We supply cleaning equipment to a large pool-products group that sells it under its own label and reopens our prices every year.
The group wants a cordless tracked robot that brushes and vacuums the floor, walls and waterline of private pools.

1. Volume is 30,000 a year. It is a middle-priced product: cost matters much, but a leaking robot that comes back costs more than a cheap one saves.
2. It must serve pools of 100 m² and 2 m depth, and pass over the whole floor at least three times on one charge.
3. It runs three hours on a charge and draws at most 80 W. It must take the group's present charger: 29.4 V, 3 A, plug 5.5 x 2.1 mm.
4. It must climb smooth walls up to the waterline.
5. It must move 13 m³/h of water, hold back grains of 0.2 mm and carry 1 kg of wet dirt. The owner empties it without tools and without turning it over, and no dirt may fall back when it stops.
6. The carton leaves 420 x 400 x 280 mm for the robot. Dry mass is at most 9.5 kg.
7. One person lifts it out full of water; allow 150 N on the carrying point.
8. Electrical parts must meet IP68 at 2 m (0.2 bar), in chlorinated water and sun.
9. The 5.6 mm child's probe must not reach the pump's blades through the water outlet, and all drives must stop out of the water.
10. Parts that rub on the pool must be renewable by the owner or dealer with a screwdriver at most.
11. The maker has machining, sheet-metal, plastics and assembly shops, and regular suppliers of castings, rubber, springs, extrusions, electronics, motors, batteries and surface treatment.

---

**What the pool asks for**

1. Four load cases set the design: three hours of running, the climb up a wall, 0.2 bar on the electrical parts, and 150 N on the handle with the body full of water.

**Keeping water away from the electrics**

2. One sealed box holds the battery, board and all three motors. The alternative is a sealed pod for each track motor, outside the body. A gearmotor is 92 mm long and the body is 256 mm wide inside, so two pods make 256 + 2 x 92 = 440 mm, over even the carton's 420 mm. With one box, no lead enters the water. Only three shafts leave it, each through two greased 8 x 16 x 7 seals.

3. The tub and cover are moulded in PC-ABS, with 3.8 mm walls on the tub. A 3 mm silicone cord lies in a groove 2.35 mm deep, which squeezes it by 22 %. At 0.2 bar the water presses the cover onto the mouth, 220 x 124 mm, with about 545 N, so 18 screws and two bolts only have to squeeze the cord. They stand at most 46 mm apart, to keep the flange down on the soft cord.

**Getting up the wall**

4. Weight in water decides the climb. Six foam floats displace 0.60 l and lift 5.9 N, which leaves an estimated 2.3 N. Drag at 0.165 m/s on 0.36 x 0.245 m is about 1.2 N. Jet and suction press the robot on with an estimated 8 N, so the tracks need a friction of (2.3 + 1.2) / 8 = 0.44. Without the floats they would need more than 1.

5. An axial pump gives both the flow and the pressing force. Its 56 mm impeller on a 14 mm hub leaves 2,300 mm²; 13 m³/h passes at 1.6 m/s and gives about 5.6 N of thrust. The brushless motor gives 0.12 N m at 2,800 rpm for 45 W. It hangs on an anodised aluminium flange, which passes its heat to the water.

**Driving tracks and brush from two motors**

6. Each track has a 24 V, 12 W gearmotor with 0.8 N m at 88 rpm. A 17-tooth pinion drives the 70 outer teeth of the tail wheel. That gives 3.3 N m before losses, rated at 2.9 N m, and 21 rpm or 9.9 m/min. Different track speeds steer the robot.

7. The brush takes its power from a ring gear inside the tail wheel, 84 teeth to 15, and turns at 120 rpm. A motor of its own would need a fourth shaft outlet with two more seals. A brush load of 3 N at 54 mm is 0.16 N m, or 0.9 N m at the wheel. The remaining 2.0 N m gives 27 N in each track, far more than the grip on a wall, so the tracks slip before the motors stall.

8. The board limits each gearmotor to 2 N m. The pinion then sees about 125 N at its teeth. The stainless output shaft runs in a 6800 ball bearing inside and a polymer bush outside; the bush takes about 194 N, or 6 MPa on 8 x 4 mm. An Oldham disc takes up misalignment to the gearmotor.

9. The TPU tracks are moulded 5.6 mm short and stretched on, at about 20 N in each run. This saves a tensioner on each side. Wheels and gears are acetal, and wheel bushes are HDPE; nylon would swell in water and close its clearances.

**Catching dirt and keeping it**

10. Water enters by a slot of 150 x 22 mm at about 1.1 m/s, between two soft skirts. It passes a polypropylene basket with 180 µm cloth, then the pump. The basket lifts out from above. A tray in the floor would need no hinged lid, but the owner would have to turn the robot over.

11. A silicone flap closes the basket's inlet when the pump stops. Two drain flaps in the nose are shut by suction and open when the robot is lifted. A sponge seal under the lid presses on the basket's rim, so that water cannot pass over it. Round the inlet collar the basket has a play of about 0.2 mm, and of 0.4 mm when it sits off centre, which would pass grains of 0.2 mm. A sponge ring on the chassis, 9 mm high, closes it: the basket squeezes it by 1 mm, with an estimated 6 N against the 17 N of the seal under the lid.

**Energy and control**

12. The charger's 29.4 V fixes seven lithium cells in series. Two in parallel give 25.2 V x 6.4 Ah = 161 Wh. Floor running takes an estimated 51 W, or 3.2 h; walls take 60 W, or 2.7 h. Motor ratings add up to 45 + 2 x 12 = 69 W; with the electronics and some reserve, full load is put at 3.2 A, or 81 W, so the controller limits the total to 80 W.

13. Two electrodes stop all drives when dry. The socket sits under a screwed cap. Seven plugs join the leads to the board. Leads from the tub are about 300 mm long, so they can be plugged in with the cover beside it. There are no hoses.

**Making 30,000 a year**

- Housings, basket, wheels, gears, tracks and brush parts: injection moulded. Most walls have 0.6° draft, and slides form the side holes. The volume pays for the tools, and bosses, ribs and snaps come free with the shape.
- Inlet flap and button: compression moulded silicone.
- Drain flaps, filter cloth, pads, slot plugs and the collar's sponge ring: die-cut from sheet.
- Output shafts and pump flange: turned, because seals and bearings need true diameters. Seal housings are moulded, then bored and reamed in one set-up.
- Coupling discs: sintered, by a supplier still to be found, as the maker has no regular one. Brush rod and floats: sawn.
- Bought: motors, battery pack, bearings, seals, O-rings, socket, switch and screws.

**Assembly and service**

1. Fit rollers, guide wheels, skirts, four floats, the collar's sponge ring and side plates to the chassis.
2. Fit gearmotors, couplings, seal housings, pinions and pack to the tub. Fit pump, duct and board to the cover. Plug in the leads, close the box, leak-test it and glue on the other two floats.
3. Screw the box into the chassis and drop in the basket.
4. Build shell, window, lid, deck and handle as one unit, and screw it on.
5. Fit the brush and its rod, then each track with the wheels pushed home inside it. Screw on the cap.

The brush's fin rings peel off by hand. A track needs its wheel covers prised off and one screw removed at each wheel. A new battery means removing the tracks and the top, lifting out the box and opening it, followed by a leak test; that is the price of a single seal line.

**Check against the brief**

- Volume and price: processes suit 30,000 a year; not costed. Parts, tools and assembly must be priced before release.
- Coverage: 180 min x 9.9 m/min x 0.243 m = 433 m², or 4.3 passes without overlap. Three passes need 300 / (9.9 x 0.243) = 125 min, which leaves 55 min for walls, turns and overlap. To be tested with real routes.
- Three hours: about 3.2 h on the floor by estimate, to be tested; the margin is gone once the pack has lost 5 % of its charge. Missed on a programme of walls only, at about 2.7 h. The pack must grow to at least 60 W x 3 h = 180 Wh, plus a reserve for ageing. The model still has the 161 Wh pack; the room for a larger one, and for floats to carry its added weight, is to be worked out.
- 80 W: met, by a limit in the controller. Without it full load would take 3.2 A x 25.2 V = 81 W, and both tracks blocked with the pump at its limit 5.3 A or 134 W. The controller holds the pump to 45 W and cuts the tracks' current to keep the total within 80 W, since a slower pump could drop the robot off a wall. With about 3 W for the electronics, 80 - 45 - 3 = 32 W is left for the tracks, which are rated at 24 W; the pull left is to be tested. Charger: met, with seven cells in series, 7 x 4.2 = 29.4 V, and a 5.5 x 2.1 socket rated at 5 A.
- Wall and waterline: to be tested at the estimated 7.2 kg, missed at the specified 8.3 kg. Each newton of sand in the basket raises the friction needed by 0.13, so a heavy load will stop the climb. The controller must therefore take the walls first, with the basket empty; the load that still climbs is to be tested. The 2.3 N in water also rests on an estimated 7.2 kg of parts. At the specified 8.3 kg the tracks would need a friction of up to (2.3 + 10.8 + 1.2) / 8 = 1.8. Up to 1.1 l more float is then needed, and another 0.1 l for each 100 g that the pack gains. The model doesn't have this float; its place is to be worked out, and its size trimmed on weighed robots. At the waterline, parts above water lose their lift, and the tail brush reaches it only if the robot backs up the wall; both need working out.
- Flow: 13 m³/h by estimate, to be tested. Mesh: the cloth meets it, with 180 µm; the sponge ring round the inlet collar is to be tested with fine grains.
- Dirt: the basket is laid out for 10 N; flap and basket to be tested full. Emptying from above: met, by hand through the hinged lid.
- Size: met, 371 x 360 x 245 mm over brush, wheel covers and cap, in 420 x 400 x 280 mm. Mass: met, 8.3 kg specified against 9.5 kg, which leaves 1.2 kg for the larger pack and added floats.
- Lifting: the two tail screws take about 71 N each, or 9 MPa on the shell's 2.3 mm tabs. The robot hangs nose down, so part of the pull also runs aft; the tabs' bending has to be calculated. Handle and lid catch to be tested full of water.
- IP68: to be tested on the closed box, also with worn shaft seals. Sun and chlorine: to be tested, above all on the outer parts of ABS and polycarbonate, whose UV-stable grades are still to be chosen, and on the acetal wheels and gears, which chlorine attacks.
- Child's probe: to be tested; the guard's gaps are at most 5.35 mm at their narrowest, which leaves 0.25 mm for moulding tolerance and the give of its rings. If the pushed probe passes, they must stand closer. Stop out of water: to be tested.
- Wear parts: met, by hand or screwdriver, though the nose rollers need the top removed.

design.py (build123d, millimetres) builds the pieces and their assembly, and ends with product, the parts list, where each made piece names the folder of its shop programs. Its other words: bodies: what moves as one, the first standing still; joins: how the copies of a body hold; joints: a tree, each at 0 in the pose drawn; stops: copies that meet at the end of a range; couples: gears, screws, belts and cables; rolls: how it runs on the floor; cables: drawn only; order: each copy with the way it comes from, and how far; show: about six seconds of the product at work; along: threaded on before the wire is fixed; limbs: a latch, tab or flap that bends as part of its piece; carries: the load of its use; yearly: how many are made in a year; spec: the ratings, loads, sizes and flows of such a product; drives: what moves each axis. Part 1 of 3:

FILE: design.py
"""CF cordless tracked pool cleaner. x across, y from the nose (lid end) to the tail (handle and brush), z up."""

import math
from functools import cache
from itertools import accumulate, pairwise

from build123d import *


DRAFT = 0.6
WALL = 3
SEAM = 0.15  # the body's seams are under suction, and close to this
SIDES = (1, -1)
UP, DOWN, AFT, FORE = (0, 0, 1), (0, 0, -1), (0, 1, 0), (0, -1, 0)
ADD, CUT, KEEP = Mode.ADD, Mode.SUBTRACT, Mode.INTERSECT
BASE = (Align.CENTER, Align.CENTER, Align.MIN)
PILOT = {2.9: 2.3, 3.5: 2.8, 4.2: 3.3}  # holes for thread-forming screws
CLEAR = {2.9: 3.2, 3.5: 3.9, 4.2: 4.6}

# Tracks and wheels
AXLE_Z = 83
TRACK_X, TRACK_W = 142, 34
BELT_R, BELT_T, TOOTH_H = 72, 3, 3.2
WHEEL_TEETH, WHEEL_MODULE, RUN_TEETH = 70, 2, 29
BELT_PITCH = math.tau * (BELT_R + BELT_T / 2) / WHEEL_TEETH
AXLE_Y = RUN_TEETH * BELT_PITCH / 2
BELT_SHORT, BELT_RIB_R, BELT_RIB_W = 1.4, 66, 3.5  # how far each end is stretched onto its wheel; the guide rib
WHEEL_X, WHEEL_W = 146, 27
WHEEL_TURN = {-1: 12 * 360 / WHEEL_TEETH, 1: 9 * 360 / WHEEL_TEETH}  # nose and tail wheel, by whole teeth
RING_TEETH, RING_MODULE, RING_W, RING_TIP_R = 84, 1.5, 8, 61.9  # ring gear inside the wheel
WEB_T = 3
BUSH_X, BUSH_D, BUSH_BORE, BUSH_FLANGE, STUB_END, STUB_R = 141, 30, 24, 2, 165.4, 13.2
COVER_R, COVER_T, COVER_H, DOME_R, PETALS, PETAL_Z = 70.5, 2.5, 7, 860, 5, 0.6
HOOK_R, HOOK_W, HOOK_T, BARB = 35, 10, 2, 0.7
PLATE_X, PLATE_R, PLATE_HALF, PLATE_TIP, PLATE_DEPTH = 179, 74, 67, 58, 13
PLATE_POSTS = [(s * y, z) for y, z in ((34.5, 52), (22, -36)) for s in SIDES]  # from the axle line
DRIVE_TEETH = 17
DRIVE_Y = AXLE_Y - WHEEL_MODULE * (WHEEL_TEETH + DRIVE_TEETH) / 2

# Brush
BRUSH_TEETH, BRUSH_ANGLE, BRUSH_PRESS = 15, -34.5, 0.5  # the floor bends one row of flaps at a time, with 3 N; a second would lift the tail in water
BRUSH_REACH = RING_MODULE * (RING_TEETH - BRUSH_TEETH) / 2
BRUSH_Y = AXLE_Y + BRUSH_REACH * math.cos(math.radians(BRUSH_ANGLE))
BRUSH_Z = AXLE_Z + BRUSH_REACH * math.sin(math.radians(BRUSH_ANGLE))
BRUSH_R, BRUSH_FINS, FLAP_LONG, FLAP_SHORT, FLAP_SLIT = BRUSH_Z + BRUSH_PRESS, 24, 26.5, 10.5, 1
CORE_D, CORE_WALL, CORE_X, CORE_SLOT, RING_SEAM = 63, 3.1, 5, 7.2, 2.4
CORE_L = FLAP_SHORT + 4 * FLAP_LONG
DISC_D, DISC_T, HEX_AF, JOURNAL_D, ROD_D, ROD_L = 69, 3, 14, 17, 10, 300
JOURNAL_BUSH_D, JOURNAL_BOSS_D, JOURNAL_BOSS_END = 19.8, 24.8, 144.2

# Chassis
BODY_X, CHEEK_X, SIDE_X, CHEEK_R = 141, 128, 130.6, 70
SPLIT_Z, NOSE_R = 86.8, 67.8
FLOOR_Z, FLOOR_T = SPLIT_Z - NOSE_R, 3
CHASSIS_TOP, SHELF_Z, TAIL_Y, TAIL_SPLIT_Z = 147.5, 112, 144.3, 119
TRAY_X, TRAY_Y, TRAY_TOP, GUSSET_XS = 93, 150, 131, (97.2, 112, 124)  # the rim on the tail wall, and the ribs of the shell's tabs
NOSE_SCREW, TAIL_SCREW = (-150, 95), (103, 121)  # (y, z) in the sides; (x, z) at the tail
FIELD_X, FIELD_W, LOUVRE_Z, LOUVRES = 60.6, 94, (42, 57, 64), 6
ROLLER_DX, ROLLER_SCREW_DX, ROLLER_Y, ROLLER_Z, ROLLER_D, ROLLER_W, ROLLER_SEAT = 37, 26.5, -159.9, 71, 14.4, 7.5, -160.5
PIN_D, ROLLER_PIN_L, GUIDE_PIN_L, ROLLER_WINDOW = 3, 12, 20, 13.4
BRACKET_Y, DRAIN_Z, DRAIN_PEG_Z, DRAIN_PEG_XS = -143, (50.5, 59), 63, (-42, -21, 0, 21, 42)
GUIDE_XS, GUIDE_Y, GUIDE_Z, GUIDE_D, GUIDE_W, GUIDE_SCREW_DX = (-76, 0, 76), -122, 30, 26, 7, 11.6
INLET_Y, INLET_L, INLET_W = -72, 150, 22
SKIRT_DY, SKIRT_Z, SKIRT_SCREW_XS = 20.5, 12, (-70, 0, 70)
STUD_D, STUD_PROUD, STUD_HEAD_D, STUD_HOLE = 3, 4.5, 6, 3.2  # of the valve flaps
PLUG_X, PLUG_T = 129.2, 8

# Shell, as side profiles (y, z): one between the cheeks, one at the outer edge
SEAM_Y, SEAM_GAP = -20.5, 1.6
CHEEK = [(-166.8, 84.5), (-165.8, 101), (-163.5, 118)]
BONNET = [(-157.5, 135), (-148, 146.5), (-136, 154.5), (-118, 161), (-95, 165.5), (-58, 170), (SEAM_Y - 0.5, 172)]
BONNET_EDGE = [(-156, 133.5), (-146, 144.5), (-134, 152), (-117, 158.5), (-95, 163.5), (-58, 168.5), (SEAM_Y - 0.5, 171)]
HAUNCH = [(SEAM_Y, 186.5), (30, 189), (75, 187), (105, 179), (130, 163.5), (146, 150), (155.5, 141)]
HAUNCH_EDGE = [(SEAM_Y, 177), (30, 179.5), (75, 177.5), (105, 171), (130, 158.5), (145.5, 147), (155.5, 139)]
TAIL_FOOT, LIP_Z = (160.5, TAIL_SPLIT_Z), 133.5
ARCH = [(-144, 84.5), (-141, 108), (-128, 128), (-105, 141), (105, 141), (128, 132), (136, TAIL_SPLIT_Z)]
RECESS_Y, RECESS = -152, [(25, 99), (58, 148)]  # back wall; (x, z) of its floor and top corner
CATCH_X, CATCH_Y, CATCH_Z, CATCH_W, CATCH_GIVE, BARB_REACH = 30, -153.2, 124.5, 8, 11, 2.4
FINGER_W = 14  # behind the tongue
LEDGE_Z, LEDGE_SLOPE = 194, 0.05  # the shell's top under the handle
TROUGH_Y, TROUGH, TROUGH_R = 96, [(65, 164.5), (96, 204)], 24
HINGE_Y, HINGE_Z, ARM_X, ARM_W, LID_OPEN = 20, 203, 80, 7, 90
NECK_INNER, NECK_OUTER, NECK_RIM = 47, 60, 2.1  # radii of the arms' swan neck, and its flanges

# Creases, as rings of (x, y, z) from the lid's seam round to the centre plane
SHOULDER = [
    [(130.5, -24, 172), (132.5, 35, 177), (133, 80, 173), (131, 116, 160), (120, 145, 143), (100, 153.5, 138), (50, 155.4, 137), (0, 155.8, 137)],
    [(127, -24, 192), (128.8, 35, 195), (129, 78, 195.5), (126, 103, 190.5), (112, 124, 181), (92, 133.5, 176), (50, 139, 171), (0, 140.5, 170)],
]
SHOULDER_TOP = [(124, -24), (126, 35), (126.5, 76), (122.5, 97), (109, 113), (91, 122), (50, 127), (0, 128)]
HANDLE_FOOT = [(123.3, -24, 194.2), (125.3, 35, 197.2), (125.8, 76, 199.3), (121.5, 98, 200.7), (108, 119.5, 204.5), (89, 132, 208.5), (50, 140.5, 211), (0, 142, 211.5)]
HANDLE_RIDGE = [(106.5, -24, 210.2), (108.5, 35, 216), (108.3, 76, 218.5), (105.5, 98, 220.3), (97, 114, 222), (82, 123, 223.2), (48, 128.5, 224.8), (0, 130, 225.4)]
HANDLE_EDGE = [(91.8, -24, 211.4), (94.5, 35, 216.6), (94.5, 76, 219), (92.8, 94, 220.7), (86.5, 105, 222), (75, 112, 223), (46, 117, 224.6), (0, 118.5, 225.2)]
HANDLE_DEPTH = [7, 8, 12, 15, 15.5, 14.5, 13.6, 13.7]
LID = [
    [(10, -18, 219.8), (10, -21, 219.8), (10, -24, 219.8), (9, -26, 219.8), (7, -28, 219.8), (4, -29, 219.8), (0, -29.2, 219.8)],
    [(36, -18, 219.9), (35, -39, 217.5), (32.5, -52, 215.4), (28, -61, 213.8), (21, -66.5, 212.5), (11.5, -68, 212.2), (0, -68.2, 212.2)],
    [(62, -18, 219.4), (60, -55, 213), (55, -78, 207), (47.5, -94, 202), (36, -103, 199), (19, -106, 198.3), (0, -106.2, 198.3)],
    [(68.8, -18, 220.2), (66, -55, 214.6), (61, -80, 208.6), (53, -98, 203), (42, -110, 198.6), (23, -114.5, 196.9), (0, -115.2, 196.7)],
    [(80, -18, 218.4), (76, -57, 212.4), (70, -90, 203.8), (63, -113, 195.4), (52, -127, 189.3), (28, -133, 186.2), (0, -134, 185.6)],
    [(91.7, -18, 211.9), (87, -58, 205.5), (79.5, -94, 196), (71, -119, 186.3), (58, -133, 180), (31, -139, 177), (0, -140, 176.5)],
    [(106.7, -18, 210.6), (102, -61, 201.5), (94, -102, 189), (86, -129, 176.5), (72, -142.5, 167.5), (39, -148.5, 161.5), (0, -150, 160)],
    [(125, -18, 194), (120.5, -65, 184.5), (114, -107, 173), (107.5, -130, 162.5), (94, -143.3, 154.5), (49, -152.4, 146.6), (0, -154.5, 144)],
    [(128.6, -18, 185), (124.5, -66, 177.5), (118.5, -109, 168), (112, -132, 159), (97, -145.5, 152), (50, -154.1, 143.9), (0, -156, 141)],
    [(139.3, -18, 178), (135.5, -67, 172.5), (129.5, -111, 164.5), (121, -136, 156), (102, -148, 149.3), (51, -156.4, 140.8), (0, -158, 137.5)],
]
TRIM_RINGS, TRIM_T = (3, 4), 2.4
TRIM_SCREWS = [(71.5, -58, 204.5), (60, -101, 192.5), (24, -124, 183)]  # foot of each boss
ARM_SCREWS, ARM_FOOT, FOOT_T = [(73.5, -29.6), (73, -40.6)], 206, 3.1
DECK = [(-42, 217.2, 2.4, 208.8), (-20, 219.8, 2.4, 211.3), (30, 223, 2, 214.8), (78, 222.5, -1.5, 211), (104, 220, -3.5, 207)]  # y, crown, rise of the ridge, edge
DECK_GAP = [0.2, 0.3, 0.55] + [0.75] * 5  # along the handle's edge
DECK_SCREWS = [(s * 79, y) for y in (42, 68) for s in SIDES]
HANDLE_SCREWS = [(s * x, y) for x, y in ((104.5, -6), (104.5, 66), (104.5, 101)) for s in SIDES]
GRIP_SCREWS = [(s * x, y) for x, y in ((26, 127), (73, 121.5)) for s in SIDES]
GRIP_SEAT, GRIP_PLAN = 209.5, [(84, 60), (84, 112.5), (110, 107), (110, 160)]
APRON_X, APRON_Z = 98.5, LEDGE_Z + LEDGE_SLOPE * (TROUGH_Y + 24) + 0.4  # the deck's rear edge
GRILLE_D, GRILLE_Z, GRILLE_TILT, GRILLE_FOOT, GRILLE_EAR = 62, 223.7, 4.5, 207, 41
TOWER_X, TOWER_Y = 53.5, 53
WINDOW = [
    [(60, 90, 200), (58, 93, 200), (50, 96, 200), (30, 97.5, 200), (0, 98, 200)],
    [(97, 90, 196), (92, 104, 195), (76, 117, 193), (40, 123, 191.5), (0, 124.5, 191)],
    [(108, 90, 158), (101, 114, 158), (80, 134, 158), (42, 141, 158), (0, 142, 158)],
]
WINDOW_SCREWS = [(s * 45, 114) for s in SIDES]
LAMP_Z, LAMP_XS, EAR_T = 172, (-14, -7, 0, 7, 14), 1.6
LENS, LENS_RIM = (36, 5, 2), 3

# Basket
BASKET_Z, BASKET_TOP, BASKET_T = 30, 206, 2.6
BASKET_FOOT, BASKET_MOUTH = (106, -103, -50, 12), (114, -160, -47.5, 32)  # half width, front, rear, front corner
MESH_T, MESH_PLAY, BAR, MESH_LAP = 0.5, 0.02, 5, 3.5
RIB_RISE, RIM_SQUEEZE = 1.5, 0.5  # of the lid's rib over the basket's rim, and of its seal

# Sealed box
BOX_X, BOX_FRONT, BOX_REAR, BOX_STEP, BOX_T = 110, -25.6, 98, 72, 3.8
BOX_Z, FLANGE_Z, FLANGE_T, FLANGE_W = 36, 131, 3.6, 12.6
BOX_FEET = [(s * 90, y) for y in (-10, 54) for s in SIDES]
RIM_SCREWS = [(s * x, y) for x in (20, 66, 112) for s in SIDES for y in (BOX_FRONT - 8, BOX_REAR + 8)] + [(s * (BOX_X + 8), y) for s in SIDES for y in (-26, 44, 76)]
RIM_BOLTS = [(s * (BOX_X + 8), DRIVE_Y) for s in SIDES]  # over the drives, where no driver reaches from below
GASKET_D, GASKET_DEPTH = 3, 2.35
ROOM_X, ROOM_Y, ROOM_TOP = 100, (37, 93), 188
PORT_SEAT, PORT_TOP, PORT_NECK, SWITCH_Z, TOWER_D = 231, 240.4, 16, 215, 29.4
PORT_THREAD, PORT_PITCH, PORT_TURNS, PORT_THREAD_Z, PORT_CREST = 18, 3, 1.5, 233, 0.7  # a closure thread with 60 degree flanks
CAP_Z, CAP_SKIRT, CAP_CEILING = 222.4, 9, 19.6
CAP_BORE, CAP_THREAD, CAP_ROOT, CAP_TURNS = PORT_NECK + 0.5, PORT_THREAD + 0.3, 0.8, 3
LINER_D, LINER_T, LINER_GROOVE = 17.8, 2, (18.4, 2.65)
ELECTRODES = [(-94, 10), (-94, -4)]
PACK, PACK_Y, STRAP_X, STRAP_Z = (131, 38, 68), 48, 77, 51  # 7S2P 18650 pack
BOARD, BOARD_Y, BOARD_Z, BOARD_HOLES = (150, 44, 1.6), 65.5, 175, [(sx * 69, sy * 16.5) for sx in SIDES for sy in SIDES]
BOARD_HOLE_D = 3.2
PLUGS = {"pack": (-22, 16), "pump": (-2, 16), "right motor": (50, 16), "left motor": (-52, 16), "socket": (-53, -16), "electrodes": (-38, -16), "switch": (-24, -16)}  # on the board

# Shaft outlets of the track drives; heights count from the box's outer face
FACE_T, MOTOR_PCD, MOTOR_PILOT, RING_H, HOUSING_PCD = 4.6, 28, 22, 9, 51.4
HOUSING_T, NOSE_END, SEAL_D, SEAL_W, SEAL_AT, SLEEVE_D, REAM_UNDER = 3.5, 35.4, 16, 7, 16.5, 10, 0.03
BEARING_AT, BEARING_BORE, BEARING_D, BEARING_W, BEARING_SEAT = 10.5, 10, 19, 5, 18.94  # a 6800
BEARING_END, SLEEVE_AT = BEARING_AT + BEARING_W, SEAL_AT + 2 * SEAL_W
SHAFT_D, SHAFT_HEAD, HUB_AT, SHAFT_END = 8, 12, WHEEL_X - BOX_X, 48
STUB_D, SHAFT_FLAT, SHAFT_CONE, SHAFT_TAP = 7, 2.5, 1.4, 9  # the end of each shaft
TANG, TANG_L, MOTOR_SHOULDER, SHAFT_SHOULDER = 4, 4.2, -2.2, 8.5
COUPLING_D, COUPLING_L, COUPLING_SLOT = 15, 9.7, (4.06, 4.1)

# Pump; heights of the flange count from the motor's face
PUMP_Z, PUMP_R, PUMP_BORE = 155, 26.4, 44
PUMP_FLANGE_D, PUMP_SPIGOT, PUMP_FLANGE_T, PUMP_PCD, PUMP_SEAL_AT, PUMP_BOSS_D = 66, 3, 6, 57, 3.4, 21
PUMP_BOSS_END, PUMP_PILOT_DEPTH, PUMP_THROAT = PUMP_SEAL_AT + 2 * SEAL_W + 0.8, 2.2, 10
IMPELLER_AT, IMPELLER_BORE, IMPELLER_D, BLADES, BLADE_PITCH, BLADE_SWEEP = 25, 14.5, 56, 3, 52, 92
DUCT_FOOT, DUCT_Z, DUCT_TOP, DUCT_GAP, DUCT_PCD = 145, 178, 212.4, 0.8, 79.4
GUARD_Z, GUARD_H, GUARD_RINGS = 201.5, 5, (3.3, 9.8, 16.3, 22.9)


def lean(height, draft=DRAFT):
    return height * math.tan(math.radians(draft))


def polar(r, angle):
    return r * math.cos(math.radians(angle)), r * math.sin(math.radians(angle))


def corners(pcd, first=45):
    return [polar(pcd / 2, first + 90 * k) for k in range(4)]


def ledge(y):
    return LEDGE_Z + LEDGE_SLOPE * (y + 24)


def pegs(spots, way, d, length, mode=ADD, draft=DRAFT):
    """Round bosses or holes of diameter d at each spot, narrowing along way."""
    with Locations(*[Plane(spot, z_dir=way) for spot in spots]):
        if draft:
            Cone(d / 2, d / 2 - lean(length, draft), length, align=BASE, mode=mode)
        else:
            Cylinder(d / 2, length, align=BASE, mode=mode)


def pilots(spots, way, screw, depth):
    """Cored holes for thread-forming screws, to size 4 mm from the mouth."""
    pegs(spots, way, PILOT[screw] + 2 * lean(4), depth, CUT)


def core_pin(tip, way, d, length):
    """A pin of diameter d at its tip that widens the way it is drawn out."""
    return Solid.make_cone(d / 2, d / 2 + lean(length), length, Plane(tip, z_dir=way))


def outline(points, radii=0):
    """A closed polygon, with one radius or one for each corner."""
    points = [Vector(p) for p in points]
    radii = radii if isinstance(radii, (list, tuple)) else [radii] * len(points)
    arcs, ends = [], []
    for a, b, c, r in zip(points[-1:] + points[:-1], points, points[1:] + points[:1], radii):
        u, v = (a - b).normalized(), (c - b).normalized()
        half = math.acos(u.dot(v)) / 2
        ends.append((b + u * (r / math.tan(half)), b + v * (r / math.tan(half))))
        arcs.append([Edge.make_three_point_arc(ends[-1][0], b + (u + v).normalized() * (r / math.sin(half) - r), ends[-1][1])] if r else [])
    return Wire([e for k, arc in enumerate(arcs) for e in (Edge.make_line(ends[k - 1][1], ends[k][0]), *arc)])


def sewn(faces):
    solid = Solid(Shell(faces))
    return solid.fix() if solid.volume > 0 else Solid(solid.wrapped.Reversed()).fix()


def ruled(*wires):
    """Straight faces from wire to wire; the flat ones are true planes."""
    return sewn([Face(f.outer_wire()) if f.is_planar else f for f in Solid.make_loft(list(wires), ruled=True).faces()])


def block(xs, ys, zs, along="z", r=0, draft=DRAFT):
    """A box with corner radius r that narrows by the draft from the first to the second value along its axis."""
    spans = dict(x=xs, y=ys, z=zs)
    start, end = spans[along] if draft >= 0 else spans[along][::-1]
    first, second = {"x": "yz", "y": "zx", "z": "xy"}[along]
    grow = lean(abs(end - start), max(-draft, 0))
    w, h = (abs(spans[k][1] - spans[k][0]) / 2 + grow for k in (first, second))
    foot = Face(outline([(-w, -h), (w, -h), (w, h), (-w, h)], r + grow if r else 0))
    solid = Solid.extrude_taper(foot, (0, 0, abs(end - start)), abs(draft)) if draft else Solid.extrude(foot, (0, 0, abs(end - start)))
    unit = lambda k: Vector(*(float(k == axis) for axis in "xyz"))
    return Plane(Vector(*(start if k == along else sum(spans[k]) / 2 for k in "xyz")), x_dir=unit(first), z_dir=unit(along) * (end - start)) * solid


def about(centre, size):
    return centre - size / 2, centre + size / 2


def both(xs):
    return [tuple(s * x for x in xs) for s in SIDES]


def side_wire(x, runs):
    """A closed side profile at x. A run of two (y, z) is a line, of three an arc, of more a spline; lines join the runs."""
    runs, edges = [[Vector(x, *p) for p in run] for run in runs], []
    for run, after in zip(runs, runs[1:] + runs[:1]):
        if len(run) > 1:
            edges.append(Edge.make_line(*run) if len(run) == 2 else Edge.make_three_point_arc(*run) if len(run) == 3 else Edge.make_spline(run))
        if (run[-1] - after[0]).length > 1e-6:
            edges.append(Edge.make_line(run[-1], after[0]))
    return Wire(edges)


def across(xs, runs):
    """A side profile drawn out from one x to another."""
    return Solid.extrude(Face(side_wire(xs[0], runs)), (xs[1] - xs[0], 0, 0))


def dots(points):
    return [[p] for p in points]


def arc(centre, r, start, end):
    return [(centre[0] + polar(r, a)[0], centre[1] + polar(r, a)[1]) for a in (start, (start + end) / 2, end)]


def slab(half, z0, z1):
    """All between two side faces that are each half from the centre plane at z0 and lean in toward z1."""
    return block((-half, half), (-260, 260), (z0, z1))


def turned(profile, mode=ADD):
    """A profile of (radius, z) turned about z."""
    add(Solid.revolve(Face(outline([(r, 0, z) for r, z in profile])), 360, Axis.Z), mode=mode)


def ring_curves(rings):
    """Splines through the rings and their mirror images, on common parameters."""
    full = [[Vector(p) for p in ring] + [Vector(-p.X, p.Y, p.Z) for p in map(Vector, ring[-2::-1])] for ring in rings]
    steps = [sum((ring[k + 1] - ring[k]).length for ring in full) for k in range(len(full[0]) - 1)]
    return [Edge.make_spline(ring, parameters=[t / sum(steps) for t in (0, *accumulate(steps))]) for ring in full]


def closed(faces, seam):
    """The solid inside these faces and the plane at y = seam."""
    rim = [e for f in faces for e in f.edges() if all(abs((e @ t).Y - seam) < 1e-4 for t in (0, 0.5, 1))]
    return sewn([*faces, Face(Wire(rim))])


def skin(rings, smooth=2):
    """A body through rings, the first and last of them flat; the first few flow into each other, the others are creases."""
    curves = ring_curves(rings)
    ends = [Face(Wire([c, Edge.make_line(c @ 1, c @ 0)])) for c in (curves[0], curves[-1])]
    bands = [Face.make_surface_from_curves(a, b) for a, b in pairwise(curves[smooth - 1:])]
    return closed([*ends, *Shell.make_loft([Wire([c]) for c in curves[:smooth]]).faces(), *bands], (curves[0] @ 0).Y)


def band(rings):
    """A U-shaped bar whose section has a corner on each ring."""
    curves = ring_curves(rings)
    faces = [Face.make_surface_from_curves(a, b) for a, b in pairwise(curves + curves[:1])]
    return sewn([*faces, *(Face(outline([c @ t for c in curves])) for t in (0, 1))])


def heading(ring, k):
    a, b = Vector(ring[max(k - 1, 0)]), Vector(ring[min(k + 1, len(ring) - 1)])
    return Vector(-1, 0, 0) if k == len(ring) - 1 else Vector(0, math.copysign(1, b.Y - a.Y), 0) if k == 0 else (b - a).normalized()


def spread(ring, by, drop=0, z=None):
    """The ring moved outward in plan, and down by drop or to the height z."""
    out = []
    for k, p in enumerate(map(Vector, ring)):
        way = heading(ring, k)
        p += Vector(way.Y, -way.X, 0).normalized() * math.copysign(1, ring[-1][1] - ring[0][1]) * (by[k] if isinstance(by, list) else by)
        out.append((p.X, p.Y, p.Z - (drop[k] if isinstance(drop, list) else drop) if z is None else z))
    return out


def inside(rings, wall):
    """The rings one wall further in; they are listed from the centre outward."""
    turn, out = math.copysign(1, rings[0][-1][1] - rings[0][0][1]), []
    for i, ring in enumerate(rings):
        out.append([])
        for k, p in enumerate(ring):
            normals = [((Vector(b[k]) - Vector(a[k])).cross(heading(ring, k)) * turn).normalized() for a, b in pairwise(rings[max(i - 1, 0):i + 2])]
            out[-1].append(tuple(Vector(p) - (normals[0] + normals[-1]) * (wall / (1 + normals[0].dot(normals[-1])))))
    return out


def height(body, x, y):
    """The top of a body over a spot."""
    return max(point.Z for point, _ in body.find_intersection_points(Axis((x, y, 0), UP)))


def beyond_seam(rings, y):
    return [[(ring[0][0], y, ring[0][2]), *ring[1:]] for ring in rings]


def offset_run(points, wall):
    """A side profile that runs from nose to tail, one wall further in."""
    ways = [(Vector(points[min(k + 1, len(points) - 1)]) - Vector(p)).normalized() + (Vector(p) - Vector(points[max(k - 1, 0)])).normalized() if 0 < k < len(points) - 1 else Vector(points[min(k + 1, len(points) - 1)]) - Vector(points[max(k - 1, 0)]) for k, p in enumerate(points)]
    return [(y + w.normalized().Y * wall, z - w.normalized().X * wall) for (y, z), w in zip(points, ways)]


def ahead_of_seam(y=SEAM_Y):
    """All on the nose's side of a seam that leans aft by the draft."""
    return across((-200, 200), dots([(y - lean(40), 150), (y + lean(70), 260), (-220, 260), (-220, 150)]))


def trapezoid(side, ys, grow=0, r=0):
    """A trough along y, from the (x, z) of its floor's corner and of its top corner; r rounds the first."""
    (x0, z0), (x1, z1) = side
    slope = (x1 - x0) / (z1 - z0)
    foot, top = x0 + grow * (math.hypot(1, slope) - slope), x1 + grow * math.hypot(1, slope)
    return ruled(*[outline([(-foot, y, z0 - grow), (foot, y, z0 - grow), (top, y + k, z1), (-top, y + k, z1)], [r and r + grow] * 2 + [0, 0]) for y, k in zip(ys, (-lean(z1 - z0), lean(z1 - z0)))])


# Shell, handle, deck and lid

@cache
def hull(wall=0.0):
    """The shell's lower body, or the room one wall inside it."""
    def section(x, bonnet, haunch):
        front, rear = offset_run(CHEEK + bonnet, wall), offset_run(haunch + [TAIL_FOOT], wall)
        front[-1], rear[0] = (bonnet[-1][0] + wall, front[-1][1]), (SEAM_Y + wall, rear[0][1])
        low = 76 - wall
        return side_wire(x, [[(front[0][0] - 0.3, low)], front[:3], front[2:], rear[:-1], [rear[-1]], [(rear[-1][0] + 1, low)]])

    with BuildPart() as body:
        edge, middle = (BONNET_EDGE, HAUNCH_EDGE), (BONNET, HAUNCH)
        add(ruled(section(-BODY_X - 1, *edge), section(2 - CHEEK_X, *middle), section(CHEEK_X - 2, *middle), section(BODY_X + 1, *edge)))
        add(slab(BODY_X + lean(24.5) - wall, 60, 230), mode=KEEP)
    return body.part


@cache
def shoulder(wall=0.0):
    top = [(x, y, ledge(y)) for x, y in SHOULDER_TOP]
    rings = [top, *SHOULDER[::-1], spread(SHOULDER[0], -14, z=134.5 + wall / 4)]
    if wall:
        plan = spread(top, -wall - 0.4)
        rings = [[(x, y, ledge(y) - wall) for x, y, _ in plan], spread(SHOULDER[1], -wall - 0.2, [2.5, 2.5, 2.5, 2, 1.5, 1.3, 1.3, 1.3]), spread(SHOULDER[0], -wall - 0.2, 1.3), spread(SHOULDER[0], -16, z=130)]
    with BuildPart() as body:
        add(skin(beyond_seam(rings, -24)))
        add(across((-200, 200), dots([(SEAM_Y + wall - 0.3, 120), (SEAM_Y + wall + 1, 230), (-60, 230), (-60, 120)])), mode=CUT)
    return body.part


def nose_facet(wall):
    """The flat of the nose between the cheeks."""
    front = lambda x, y: outline([(x, y, 60), (x, y + lean(80), 140), (x, -190, 140), (x, -190, 60)])
    return ruled(front(-CHEEK_X, -167.4 + wall), front(2.5 - CHEEK_X, -164.1 + wall), front(CHEEK_X - 2.5, -164.1 + wall), front(CHEEK_X, -167.4 + wall))


@cache
def shell_body():
    with BuildPart() as room:
        add([hull(WALL), shoulder(WALL)])
        add([nose_facet(WALL), trapezoid(RECESS, (-190, RECESS_Y + WALL), WALL)], mode=CUT)
        add(trapezoid(TROUGH, (TROUGH_Y - 6, 190), WALL, TROUGH_R), mode=CUT)
        # Ribs behind the chassis' tail wall keep the pump from drawing water there
        add([block(xs, (TAIL_Y - SEAM, TAIL_Y + 2.2), (LIP_Z + 2, 166), draft=-DRAFT) for xs in [(-97, 97), *both((125.5, 141))]], mode=CUT)
    with BuildPart() as tabs:
        for xs in both((96, CHEEK_X - 1.5)):
            add(across(xs, dots([(TAIL_Y + 0.1, 115.5), (TAIL_Y + 2.4, 115.5), (TAIL_Y + 2.9, 148), (TAIL_Y - 0.25, 150.5)])) & block(xs, about(TAIL_Y, 20), (151, 115)))
        gusset = dots([(TAIL_Y + 1.5, 119), (TAIL_Y + 2.9, 119), (153, LIP_Z + 1), (153.5, 140.5), (TAIL_Y + 1.5, 148.6)])
        add([across((-150, 150), gusset) & block(about(s * x, 2.2), (140, 160), (150, 118)) for x in GUSSET_XS for s in SIDES])
    with BuildPart() as pads:  # round the catch pockets, with a ramp for the barbs
        pad = dots([(CATCH_Y - 0.3, 97.5), (CATCH_Y + 0.05, CATCH_Z + 4), (RECESS_Y + 0.6, CATCH_Z + 12), (RECESS_Y + 1.5, CATCH_Z + 12), (RECESS_Y + 1.5, 97.5)])
        add([across((-60, 60), pad) & block(about(s * CATCH_X, CATCH_W + 11), (-160, -145), (97, 140)) for s in SIDES])
        add(trapezoid(RECESS, (-190, -140), 1), mode=KEEP)
    with BuildPart() as shell:
        add([hull(), shoulder()])
        add([nose_facet(0), trapezoid(TROUGH, (TROUGH_Y - 10, 190), r=TROUGH_R), trapezoid(RECESS, (-190, RECESS_Y))], mode=CUT)
        add(room.part, mode=CUT)
        add(across((-200, 200), dots([(-200, 40), (-200, CHEEK[0][1]), *ARCH, (200, TAIL_SPLIT_Z), (200, 40)])), mode=CUT)
        add([block((-CHEEK_X, CHEEK_X), (-200, -140), (70, SPLIT_Z + 0.2)), block((-CHEEK_X - 0.3, CHEEK_X + 0.3), (130, 200), (110, LIP_Z))], mode=CUT)
        add([tabs.part, pads.part])
        # Openings for the basket, the hinge arms, and the box's towers
        add(block((-119, 119), (-149, 30), (215, 128), r=34) & block((-150, 150), (-200, SEAM_Y + WALL + 1.5), (215, 120)), mode=CUT)
        add([block((-87.7, 87.7), (-40, 32), (215, 180), r=4), block((-70, 70), (0, TROUGH_Y), (215, 150), r=4)], mode=CUT)
        add(block((-99, 99), (80, TROUGH_Y), (212, 150)), mode=CUT)
        # Seats of the handle and the deck, and saddles for the hinge pins
        for x, y in HANDLE_SCREWS + DECK_SCREWS:
            pegs([(x, y, ledge(y) + 0.5)], DOWN, 10, 1.5, draft=0)
            pegs([(x, y, ledge(y) - WALL - 0.4)], UP, 10, 1.5, draft=0)
        for xs in both((87.8, 90.6)) + both((96.5, 99.5)):
            add(block(xs, about(HINGE_Y, 10.5), (ledge(HINGE_Y) - 1, HINGE_Z + 2.2)))
            add(across((xs[0] * 0.99, xs[1] * 1.01), [arc((HINGE_Y, HINGE_Z), 2.15, 181, 359), [(HINGE_Y + 2.3, HINGE_Z + 4), (HINGE_Y - 2.3, HINGE_Z + 4)]]), mode=CUT)
        pegs([(x, y, ledge(y) + 2) for x, y in HANDLE_SCREWS + DECK_SCREWS] + [(x, y, TROUGH[0][1] + 2) for x, y in WINDOW_SCREWS], DOWN, CLEAR[3.5], 7, CUT, 0)
    return shell.part


def shell_side_holes():
    """What the side cores form, by the way they draw."""
    bore = lambda at, way: Solid.make_cylinder(CLEAR[3.5] / 2, 120, Plane(at, z_dir=way))
    holes = {(s, 0, 0): [bore((s * 136, *NOSE_SCREW), (s, 0, 0))] for s in SIDES}
    holes[AFT] = [bore((s * TAIL_SCREW[0], TAIL_Y - 1, TAIL_SCREW[1]), AFT) for s in SIDES]
    holes[FORE] = [block(about(s * CATCH_X, CATCH_W + 4), (-260, CATCH_Y + BARB_REACH + 0.4), (CATCH_Z - 7.5, CATCH_Z + 1), "y", draft=0.52) for s in SIDES]
    return holes


@cache
def make_shell():
    with BuildPart() as shell:
        add(shell_body())
        add([hole for holes in shell_side_holes().values() for hole in holes], mode=CUT)
    return shell.part


def handle_rings():
    """Outer and inner face of the handle's channel, from the deck's side outward."""
    lip = spread(HANDLE_EDGE, [-lean(d, 4) for d in HANDLE_DEPTH], HANDLE_DEPTH)
    outer = [lip, HANDLE_EDGE, HANDLE_RIDGE, spread(HANDLE_FOOT, -0.44, -1.3), spread(HANDLE_FOOT, -0.4)]
    inner = [spread(lip, 2.4), spread(HANDLE_EDGE, 2.4, 3.1), spread(HANDLE_RIDGE, -1.4, 3.1), spread(HANDLE_FOOT, -3.7)]
    return outer, inner


@cache
def make_handle():
    outer, inner = handle_rings()
    form = band([*outer, spread(HANDLE_FOOT, -4, z=185), spread(outer[0], 2, z=185)])
    with BuildPart() as bosses:
        for x, y in HANDLE_SCREWS:
            pegs([(x, y, ledge(y) + 0.5)], UP, 7, 30, draft=-DRAFT)
        pegs([(x, y, GRIP_SEAT + 4.2) for x, y in GRIP_SCREWS], UP, 5.8, 20, draft=-DRAFT)
        add([block(xs, about(HINGE_Y, 10), (222, HINGE_Z + 2.3)) for xs in both((97, 99.6))])
        # Gussets of the rear bosses, and bulkheads that shut the channel against the suction
        x, y = HANDLE_SCREWS[-1]
        add([block(xs, about(y, 2.8), (224, ledge(y) + 0.7)) for xs in both((88, 125))] + [block(about(s * x, 2.8), (90, y), (224, ledge(y) + 0.7)) for s in SIDES])
        add([block(xs, (89, 91.4), (224, foot)) for span, foot in (((APRON_X + 0.5, 126), ledge(91) + 0.4), ((93, APRON_X + 1), APRON_Z + 2.8)) for xs in both(span)])
        add(Pos(0, 0, -1.2) * form, mode=KEEP)
        add(band([spread(outer[0], 1.5, -30), spread(HANDLE_FOOT, -2, -30), spread(HANDLE_FOOT, -2, 20), spread(outer[0], 1.5, 20)]), mode=KEEP)
    with BuildPart() as ribs:  # across the channel's corners
        add([block(xs, (100, 140), (226, 211.8)) for xs in both((85, 87.4))])
        add(band([spread(outer[0], 1.5), spread(HANDLE_EDGE, 1.5, 1.5), spread(HANDLE_RIDGE, -0.7, 1.5), spread(HANDLE_FOOT, -2.2), spread(HANDLE_FOOT, -4, 6)]), mode=KEEP)
    with BuildPart() as handle:
        add(band(outer + inner[::-1]))
        add(ahead_of_seam(SEAM_Y + 0.4), mode=CUT)
        add([bosses.part, ribs.part])
        for x, y in HANDLE_SCREWS:
            pilots([(x, y, ledge(y) + 0.5)], UP, 3.5, height(form, x, y) - 2.8 - ledge(y))
        for x, y in GRIP_SCREWS:
            pilots([(x, y, GRIP_SEAT + 4.2)], UP, 2.9, height(form, x, y) - 6.4 - GRIP_SEAT)
        # Vents
        add([block(about(s * 100.3, 3.2), about(84, 6), (226, 214), r=1.3, draft=1) for s in SIDES], mode=CUT)
        add([block(about(s * 49, 6), about(123, 3.2), (230, 219), r=1.3, draft=1) for s in SIDES], mode=CUT)
    return handle.part


@cache
def make_grip():
    """Closes the handle's bar from below; a rib stands inside the bar's front wall."""
    _, (lip, *_, foot) = handle_rings()
    with BuildPart() as grip:
        add(band([spread(lip, 0.35), spread(lip, 1, -8), spread(lip, 2.7, -8), spread(lip, 2.95, -2.4), spread(foot, -3.4, -2.4), spread(foot, -0.45)]))
        add(Solid.extrude(Face(outline([(x, y, 195) for x, y in GRIP_PLAN + [(-x, y) for x, y in GRIP_PLAN[::-1]]])), (0, 0, 35)), mode=KEEP)
        for x, y in GRIP_SCREWS:
            middle = height(grip.part, x, y) - 1.2
            pegs([(x, y, middle)], UP, 7.5, GRIP_SEAT + 4.2 - middle, draft=1.5)
            pegs([(x, y, middle)], DOWN, 7.5, middle - GRIP_SEAT, draft=1.5)
        pegs([(x, y, GRIP_SEAT + 4.2) for x, y in GRIP_SCREWS], UP, 8.4, 3, CUT, 0)
        pegs([(x, y, GRIP_SEAT - 3) for x, y in GRIP_SCREWS], UP, 5.9, 3.6, CUT, 0)
        pegs([(x, y, GRIP_SEAT) for x, y in GRIP_SCREWS], UP, CLEAR[2.9] + 0.2, 6, CUT, 1.5)
    return grip.part


@cache
def deck_form(wall):
    def section(y, crown, rise, edge):
        half = [(62, crown - 0.7), (69, crown + rise - 0.4), (79, crown + rise - 2.2), (91.5, edge), (100, edge - 3)]
        half = [(x, z - wall * k) for (x, z), k in zip(half, (1, 1.03, 1.1, 1.15, 1.1))]
        right = [Vector(x, y, z) for x, z in (*half, (100, 190 - wall))]
        left = [Vector(-p.X, y, p.Z) for p in right]
        return Wire([Edge.make_three_point_arc(left[0], (0, y, crown - wall), right[0]), *(Edge.make_line(a, b) for a, b in pairwise(right + left[::-1]))])

    with BuildPart() as body:
        add(Solid.make_loft([section(*row) for row in DECK]))
        with Locations((0, -376, 186)):
            Cone(484 - 1.27 * wall, 450 - 1.27 * wall, 44, align=BASE, rotation=(0, 0, -90), mode=KEEP)
    return body.part


@cache
def make_deck():
    with BuildPart() as front:
        add(ahead_of_seam(SEAM_Y + 0.4))
        pegs([(0, 0, 205)], UP, 76, 25, CUT)
    with BuildPart() as room:
        add(deck_form(WALL))
        for x, y in DECK_SCREWS:  # bosses
            pegs([(x, y, ledge(y) + 0.5)], UP, 7, 30, CUT, -DRAFT)
        pegs([(s * GRILLE_EAR, 0, GRILLE_FOOT + 2.5) for s in SIDES], UP, 6, 15, CUT, -DRAFT)
        pegs([(TOWER_X, TOWER_Y, SWITCH_Z + 2.9)], UP, 29, 6, CUT, -DRAFT)
        add([block(xs, (-12, -9.4), (220, HINGE_Z + 3.75)) for xs in both((ARM_X - 3, ARM_X + 5))], mode=CUT)  # stops of the open lid
        add([block(xs, (-12.4, DECK_SCREWS[-1][1]), (222, ledge(DECK_SCREWS[-1][1]) + 0.7)) for xs in both((ARM_X - 4, ARM_X - 1.6))], mode=CUT)  # their ribs
    with BuildPart() as apron:  # shuts the gap to the tail window
        add([block((-x, x), (y, TROUGH_Y - 0.4), (APRON_Z, APRON_Z + 2.4)) for x, y in ((90.5, 83), (APRON_X, 89.2))])
        add(deck_form(1.5), mode=CUT)
        add(block((-APRON_X, APRON_X), (TROUGH_Y - 2.6, TROUGH_Y - 0.4), (APRON_Z, APRON_Z - 8)))
    with BuildPart() as shelf:  # under the lid's seam
        add(block((-68, 68), (-50, SEAM_Y + 2.9), (224, 205)))
        pegs([(0, 0, 204)], UP, 71.4, 22, CUT)
        add(deck_form(1.5), mode=KEEP)
        add(Pos(0, 0, -2.7) * lid_room(), mode=CUT)
    with BuildPart() as shelf_plan:
        add(block((-66, 66), (SEAM_Y - 4, 0), (205, 224)))
        pegs([(0, 0, 205)], UP, 82.8, 19)
        add(Pos(0, 0, -2 * SEAM) * lid_room(), mode=KEEP)
    with BuildPart() as deck:
        add(deck_form(0))
        add(room.part, mode=CUT)
        add(skin(beyond_seam([spread(HANDLE_EDGE, [-gap - k for gap in DECK_GAP], z=z) for k, z in ((0, 230), (0.75, 192))], -50)), mode=KEEP)
        add(block((-100, 100), (73, 110), (185, APRON_Z), draft=0), mode=CUT)
        add([apron.part, shelf.part])
        add(front.part - shelf_plan.part, mode=CUT)
        pegs([(TOWER_X, TOWER_Y, 221)], UP, 30, 2.8, draft=20)
        for x, y in DECK_SCREWS:
            pilots([(x, y, ledge(y) + 0.5)], UP, 3.5, height(deck_form(0), x, y) - 3.5 - ledge(y))
        pilots([(s * GRILLE_EAR, 0, GRILLE_FOOT + 2.5) for s in SIDES], UP, 2.9, 9.2)
        pegs([(0, 0, 214)], UP, GRILLE_D + 0.4, 14, CUT)
        pegs([(TOWER_X, TOWER_Y, 216)], UP, 24.8, 10, CUT)
        pegs([(-TOWER_X, TOWER_Y, 216)], UP, TOWER_D - 0.2, 10, CUT)
        add(block(about(-TOWER_X, 8), about(75, 3), (228, 212), r=1, draft=1), mode=CUT)  # slot of the cap's tether
    return deck.part


@cache
def window_body():
    top, crease, foot = WINDOW
    with BuildPart() as room:
        add(skin(beyond_seam([spread(top, -0.5, 2.5), spread(crease, -1.9, 2.2), spread(foot, -2.8, z=157)], 89)))
        pegs([(x, y, TROUGH[0][1]) for x, y in WINDOW_SCREWS], UP, 7, 36, CUT, -DRAFT)  # bosses
    with BuildPart() as window:
        add(skin(WINDOW))
        add(room.part, mode=CUT)
        add(Pos(0, 0, -0.5) * trapezoid(TROUGH, (TROUGH_Y + 0.2, 190), -0.5, TROUGH_R), mode=KEEP)
        pegs([(x, y, TROUGH[0][1] + EAR_T) for x, y in WINDOW_SCREWS], DOWN, 9, 3, CUT, 0)  # they stand on the light bar's ears
        pilots([(x, y, TROUGH[0][1] + EAR_T) for x, y in WINDOW_SCREWS], UP, 3.5, 26 - EAR_T)
    return window.part

def lamp_groove():
    """The groove round the status light."""
    rim = lambda k: block((-23 + k, 23 - k), (220, 120), (LAMP_Z - 4.4 + k, LAMP_Z + 4.4 - k), "y", r=4.3 - k, draft=DRAFT * (-0.2 if k else 0.2))
    return rim(0) - rim(1.9) - skin(beyond_seam([spread(ring, -0.9) for ring in WINDOW], 89))


@cache
def make_window():
    with BuildPart() as window:
        add(window_body())
        add(lamp_groove(), mode=CUT)
    return window.part


@cache
def make_light_bar():
    """Five clear pipes on a bridge lead the board's lamps from the box's lens to the tail window."""
    (x, y), floor, under = WINDOW_SCREWS[0], TROUGH[0][1], LAMP_Z - 2
    with BuildPart() as bar:
        add([block((7 - x, x - 7), about(y, 10), (floor, LAMP_Z)), *(block(xs, about(y, 9.6), (floor, floor + EAR_T)) for xs in both((x - 8, x + 5)))])
        add(block((9.2 - x, x - 9.2), about(y, 12), (floor - 1, under)), mode=CUT)
        add([block(about(at, 5), (TROUGH_Y + 0.5, 129.6), (under, LAMP_Z + 2), draft=1) for at in LAMP_XS])
        pegs([(*spot, floor) for spot in WINDOW_SCREWS], UP, CLEAR[3.5], EAR_T, CUT, 0)
    return bar.part


TRIM_SPOTS = [(s * x, y, z) for x, y, z in TRIM_SCREWS for s in SIDES]
ARM_SPOTS = [(s * x, y, ARM_FOOT) for x, y in ARM_SCREWS for s in SIDES]


@cache
def lid_room():
    rings = inside(LID, WALL)
    rings[0] = spread(LID[0], -1, WALL)
    rings[-1] = spread(LID[-1], [-1.8, -1.8, -1.9, -2.1, -2.4, -2.6, -2.6], [2.2, 2.2, 2.2, 1.9, 1.5, 1.2, 1.2])
    return skin(beyond_seam([*rings, spread(rings[-1], 0.9, z=124)], -17), smooth=3)


@cache
def rim_stations():
    """Round the middle of the basket's rim: each spot, and the level step across the rim with the rise that goes with it."""
    roof = basket_roof()
    rim = (basket_form(BASKET_Z, BASKET_TOP + 1, 0.5) & roof).faces().sort_by(Axis.Z)[-1].outer_wire()
    spots = [rim @ (k / 72) for k in range(72)]
    ways = [(b - a).cross(Vector(UP)).normalized() for a, b in zip(spots[-1:] + spots, spots[1:] + spots[:1])]
    return [(p, w + Vector(0, 0, height(roof, p.X + w.X, p.Y + w.Y) - p.Z)) for p, w in zip(spots, ways)]


def along_rim(section):
    """A ring whose section has its corners at (across the rim, over it)."""
    curves = [Edge.make_spline([p + w * half + Vector(0, 0, rise) for p, w in rim_stations()], periodic=True, parameters=list(range(73))) for half, rise in section]
    return sewn([Face.make_surface_from_curves(a, b) for a, b in pairwise(curves + curves[:1])])


@cache
def make_rim_seal():
    """Sponge U-profile on the lid's rib. Squeezed by a quarter on the basket's rim, with about 17 N, it holds the basket down and makes the water go through the mesh."""
    half = [(0.9, -RIM_SQUEEZE), (1.7, 0.8), (1.7, RIB_RISE + 2), (0.8, RIB_RISE + 2), (0.8, RIB_RISE)]
    with BuildPart() as seal:
        add(along_rim(half + [(-x, z) for x, z in half[::-1]]))
    return seal.part


@cache
def lid_body():
    with BuildPart() as room:
        add(lid_room())
        pegs([(x, y, z - 2) for x, y, z in TRIM_SPOTS], UP, 9.6, 16, CUT, -DRAFT)  # cups for the trim's bosses
        pegs(ARM_SPOTS, UP, 6.6, 16, CUT, -DRAFT)  # bosses of the hinge arms

    def section(x, run):
        front = offset_run(CHEEK + run, -SEAM)
        return side_wire(x, [front[:3], front[2:], [(-10, front[-1][1] + 0.4)], [(-10, front[0][1])]])

    bonnet = ruled(section(-BODY_X - 1, BONNET_EDGE), section(2 - CHEEK_X, BONNET), section(CHEEK_X - 2, BONNET), section(BODY_X + 1, BONNET_EDGE))
    with BuildPart() as rib:  # carries the rim seal
        add(along_rim([(-0.8, RIB_RISE), (0.8, RIB_RISE), (1.1, 26), (-1.1, 26)]))
        add(Pos(0, 0, 1.2) * lid_room(), mode=KEEP)
    with BuildPart() as tongue:
        add(across((-60, 60), [[(-151.9, 144.2), (-154.4, 137.2), (-158.2, 128.2), (-161, 117.5)], [(-170, 117.5), (-170, 144.2)]]))
        add(trapezoid(RECESS, (-190, -140), -0.7), mode=KEEP)
        add(bonnet, mode=KEEP)
    with BuildPart() as lid:
        add(skin([*LID, spread(LID[-1], 1.2, z=126)], smooth=3))
        add(room.part, mode=CUT)
        add(bonnet, mode=CUT)
        add([across((-x, x), dots([(SEAM_Y - gap - lean(40), 150), (SEAM_Y - gap + lean(70), 260), (0, 260), (0, 150)])) for x, gap in ((200, 2 * SEAM), (91.7, SEAM_GAP))], mode=CUT)
        pegs([(0, 0, 205)], UP, 76 + 2 * SEAM_GAP, 25, CUT)
        add([tongue.part, rib.part])
        pegs(TRIM_SPOTS, UP, 6.2, 16, CUT, -DRAFT)
        pegs(TRIM_SPOTS, DOWN, CLEAR[2.9], 3, CUT, 0)
        for x, y, z in ARM_SPOTS:
            pilots([(x, y, z)], UP, 2.9, height(lid.part, x, y) - 2.2 - z)
        # Fingers that carry the two barbs
        add([across(about(s * CATCH_X, FINGER_W), dots([(CATCH_Y - 1.6, 138), (CATCH_Y - 0.6, 142.4), (CATCH_Y - 0.05, 142.4), (CATCH_Y - 0.3, CATCH_Z - 5.5), (CATCH_Y - 1.4, CATCH_Z - 5.5)])) for s in SIDES])
    return lid.part


def lid_barbs():
    """Their square faces keep the lid shut when the robot is lifted full of water; they let go when the tongue is pulled outward and up."""
    root, tip = CATCH_Y - 0.6, CATCH_Y + BARB_REACH
    return [across(about(s * CATCH_X, CATCH_W), dots([(root, CATCH_Z - 5.5), (root + 0.3, CATCH_Z - 5.5), (tip, CATCH_Z - 2), (tip, CATCH_Z - 0.25), (root, CATCH_Z - 0.15)])) for s in SIDES]


@cache
def make_lid():
    with BuildPart() as lid:
        add([lid_body(), *lid_barbs()])
    return lid.part


@cache
def make_trim():
    a, b = (LID[k] for k in TRIM_RINGS)
    face = [spread(a, 0.5, -TRIM_T), spread(b, -0.8, -TRIM_T - 0.3)]
    form = band([spread(a, 0, 20), *face, spread(b, 0, 20)])
    with BuildPart() as bosses:
        pegs(TRIM_SPOTS, UP, 5.8, 16, draft=-DRAFT)
        add(Pos(0, 0, -1) * form, mode=KEEP)
    with BuildPart() as trim:
        add(band([spread(a, 0, -0.1), *face, spread(b, 0, -0.1)]))
        add(ahead_of_seam(SEAM_Y - SEAM_GAP), mode=KEEP)
        add(bosses.part)
        for x, y, z in TRIM_SPOTS:
            pilots([(x, y, z)], UP, 2.9, height(form, x, y) - 1.7 - z)
    return trim.part


def arm_body(side):
    """Swan neck round the hinge: it passes under the deck's edge, and is stiff enough to keep the lid's barbs in their pockets."""
    hinge = (HINGE_Y, HINGE_Z)
    def neck(x, k):
        return side_wire(x, [arc(hinge, NECK_OUTER - k, 178.5 + k, 279 - k), arc(hinge, 5 - k, -45, 225), arc(hinge, NECK_INNER + k, 265.3 + k, 178.5 + k)])

    with BuildPart() as arm:
        add(ruled(neck(ARM_X, 0), neck(ARM_X + ARM_W, lean(ARM_W, 0.7))))
        add([block((ARM_X, x), (-44.8, -25), (ARM_FOOT - deep, ARM_FOOT + 0.05), "x") for x, deep in ((68, FOOT_T), (ARM_X + 4, FOOT_T), (ARM_X + 2.4, 8))])
        for xs in ((ARM_X - 1, ARM_X + 2.2), (ARM_X + ARM_W - 2.2, ARM_X + ARM_W + 1)):
            add(across(xs, [arc(hinge, NECK_OUTER - NECK_RIM, 181.5, 277), [(HINGE_Y + 1.6, HINGE_Z - 4.6), (HINGE_Y - 1.6, HINGE_Z - 4.6)], arc(hinge, NECK_INNER + NECK_RIM, 268, 181.5)]), mode=CUT)
        pegs([(ARM_X - 1, *hinge)], (1, 0, 0), 3.92, 10, CUT, 0)
    return arm.part if side > 0 else mirror(arm.part, Plane.YZ)


def make_arm(side):
    with BuildPart() as arm:
        add(arm_body(side))
        pegs([(side * x, y, ARM_FOOT + 1) for x, y in ARM_SCREWS], DOWN, CLEAR[2.9], 5, CUT, 0)
    return arm.part


@cache
def make_right_arm():
    return make_arm(1)


@cache
def make_left_arm():
    return make_arm(-1)


@cache
def make_grille():
    """Ring with a web of two hexagons and six spokes."""
    foot, top = DUCT_TOP + DUCT_GAP, GRILLE_Z + 4
    hexagon = lambda r, k: ruled(*[outline([(*polar(r + g, 30 + 60 * n), z) for n in range(6)]) for g, z in ((0, foot), (lean(top - foot, 0.7) * k, top))])
    with BuildPart() as grille:
        turned([(28.6, foot), (28.8, top), (GRILLE_D / 2 - 0.2, top), (GRILLE_D / 2, foot + 1.9), (34.6, foot + 1.9), (34.7, GRILLE_FOOT), (32.5, GRILLE_FOOT), (32.4, foot)])
        add([hexagon(r + 1, -1) - hexagon(r - 1, 1) for r in (7, 19.5)])
        with PolarLocations(0, 6, start_angle=30):
            add(block((6.9, 29.5), (-0.85, 0.85), (foot, top)))
        split(bisect_by=Plane((0, 0, GRILLE_Z), z_dir=(0, *polar(1, 90 + GRILLE_TILT))), keep=Keep.BOTTOM)
        add([block(xs, (-4.5, 4.5), (GRILLE_FOOT, GRILLE_FOOT + 2.5), r=1, draft=0) for xs in both((33, GRILLE_EAR + 4.5))])
        pegs([(s * GRILLE_EAR, 0, GRILLE_FOOT) for s in SIDES], UP, CLEAR[2.9], 3, CUT, 0)
    return grille.part


def port_helix(d, land, z, turns):
    """A right-handed ridge of outer diameter d, as half turns from the height z."""
    tip, foot = d / 2, PORT_NECK / 2 - 0.2
    flare = land / 2 + lean(tip - foot, 30)
    section = Face(outline([(foot, 0, -flare), (tip, 0, -land / 2), (tip, 0, land / 2), (foot, 0, flare)]))
    half = Solid.sweep(section, Wire([Edge.make_helix(PORT_PITCH, PORT_PITCH / 2, tip)]), is_frenet=True)
    return [Pos(0, 0, z + k * PORT_PITCH / 2) * Rot(0, 0, 90 + 180 * k) * half for k in range(round(2 * turns))]


def cap_blank():
    """Clear cap of the charging socket, before it is grooved and threaded."""
    core = CAP_BORE / 2
    with BuildPart() as cap:
        turned([(11.35, 0), (13.6, 0), (13.4, 10.5), (11.7, 12), (11.3, 21.3), (10, 22.6), (0, 22.6), (0, CAP_CEILING), (core - 0.04, CAP_CEILING), (core + 0.1, CAP_SKIRT), (11.2, CAP_SKIRT)])
        with PolarLocations(0, 24):
            add(block((12.8, 14.3), (-0.8, 0.8), (0, 10), r=0.5, draft=1))
        with PolarLocations(0, 8):
            add(block((10.8, 12.2), (-0.9, 0.9), (11, 20), r=0.5, draft=1.5))
    return cap.part


@cache
def make_cap():
    with BuildPart() as cap:
        add(cap_blank())
        for half in port_helix(CAP_THREAD, CAP_ROOT, PORT_THREAD_Z - PORT_PITCH - CAP_Z, CAP_TURNS):  # cut in place of an unscrewing core
            add(half, mode=CUT)
        add(Pos(0, 0, CAP_CEILING - LINER_GROOVE[1]) * make_tube(0, *LINER_GROOVE, 0.15), mode=CUT)
    return cap.part


@cache
def make_cap_liner():
    """Lies in the groove behind the cap's thread; the tower's rim squeezes it by a fifth when the cap is home."""
    with BuildPart() as liner:
        Cylinder(LINER_D / 2, LINER_T, align=BASE)
    return liner.part


@cache
def make_button():
    """Silicone cap over the switch; the deck clamps its rim on the tower."""
    with BuildPart() as button:
        with BuildSketch(Plane.XZ):
            with BuildLine():
                Polyline((12.1, 9.6), (12.2, 3.6), (14.5, 3.6), (14.5, 0), (9, 0), (9, 9.8), (2.5, 10.6), (2.4, 7.2), (0, 7.2), (0, 12.9), (8.5, 12.6))
                RadiusArc((8.5, 12.6), (12.1, 9.6), 3.8)
            make_face()
        revolve(axis=Axis.Z)
    return button.part


# Tracks, wheels and brush: z runs outward along their axles

def teeth(count, module, z, thin=0.0, tip=None, root=None):
    """Involute outline at height z, 20 degree pressure angle, the first tooth along +x; thin comes off each flank and radius."""
    pitch = module * count / 2
    base, tip, root = pitch * math.cos(math.radians(20)), (tip or pitch + module) - thin, (root or pitch - 1.25 * module) - thin
    roll = lambda r: math.tan(math.acos(base / max(r, base))) - math.acos(base / max(r, base))
    half = lambda r: math.degrees(math.pi / 2 / count + roll(pitch) - roll(r) - thin / r)
    start, edges = max(root, base), []
    for k in range(count):
        at = lambda r, way, n=k: Vector(*polar(r, n * 360 / count + way * half(r)), z)
        flank = lambda way: [Edge.make_three_point_arc(at(start, way), at((start + tip) / 2, way), at(tip, way))] + ([Edge.make_line(at(root, way), at(start, way))] if start > root else [])
        edges += [*flank(-1), Edge.make_line(at(tip, -1), at(tip, 1)), *flank(1), Edge.make_line(at(root, 1), at(root, -1, k + 1))]
    return Wire(edges)


def belt_places(every):
    """Places on the belt's inner face, y pointing outward, from the top of the tail wheel on."""
    places, half, end = [], WHEEL_TEETH // 2 + RUN_TEETH, AXLE_Y - BELT_SHORT
    for k in range(0, 2 * half, every):
        n, flip = k % half, Rot(0, 0, 180 * (k // half))
        places.append(flip * (Pos(end, 0) * Rot(0, 0, -n * 360 / WHEEL_TEETH) * Pos(0, BELT_R) if n <= WHEEL_TEETH // 2 else Rot(0, 0, 180) * Pos(end * (2 * (n - WHEEL_TEETH // 2) / RUN_TEETH - 1), BELT_R)))
    return places


@cache
def make_track():
    """As moulded, 5.6 mm short: stretched on, each run pulls with about 20 N. Its guide rib runs between the chassis' cheeks and the wheels' inner faces."""
    top, centres = AXLE_Z - BELT_R, 2 * (AXLE_Y - BELT_SHORT)
    with BuildPart() as fin:
        with BuildSketch():
            Polygon((-2.2, 2), (2.2, 2), (1.1, top), (0.35, top), (0, top - 0.5), (-0.35, top), (-1.1, top), align=None)
        extrude(amount=TRACK_W)
        add(Solid.extrude(Face(outline([(-5, 1, 0.1), (-5, BELT_T, 0.1), (-5, top + 0.01, 2.4), (-5, top + 0.01, TRACK_W - 2.4), (-5, BELT_T, TRACK_W - 0.1), (-5, 1, TRACK_W - 0.1)], [0, 0, 1.5, 1.5, 0, 0])), (10, 0, 0)), mode=KEEP)
    with BuildPart() as tooth:
        with BuildSketch():
            Polygon((-2.1, 0.5), (-1, -TOOTH_H), (1, -TOOTH_H), (2.1, 0.5), align=None)
        extrude(amount=WHEEL_X + WHEEL_W - 0.4 - TRACK_X)
    with BuildPart() as track:
        with BuildSketch():
            SlotCenterToCenter(centres, 2 * (BELT_R + BELT_T))
            SlotCenterToCenter(centres, 2 * BELT_R, mode=CUT)
        extrude(amount=TRACK_W)
        with BuildSketch():
            SlotCenterToCenter(centres, 2 * BELT_R + BELT_T)
            SlotCenterToCenter(centres, 2 * BELT_RIB_R, mode=CUT)
        extrude(amount=BELT_RIB_W)
        add([place * fin.part for place in belt_places(2)] + [place * tooth.part for place in belt_places(1)])
    return track.part


HUB_Z = BUSH_X + BUSH_FLANGE + 0.2 - WHEEL_X
HUB_TOP = STUB_END - 0.3 - WHEEL_X
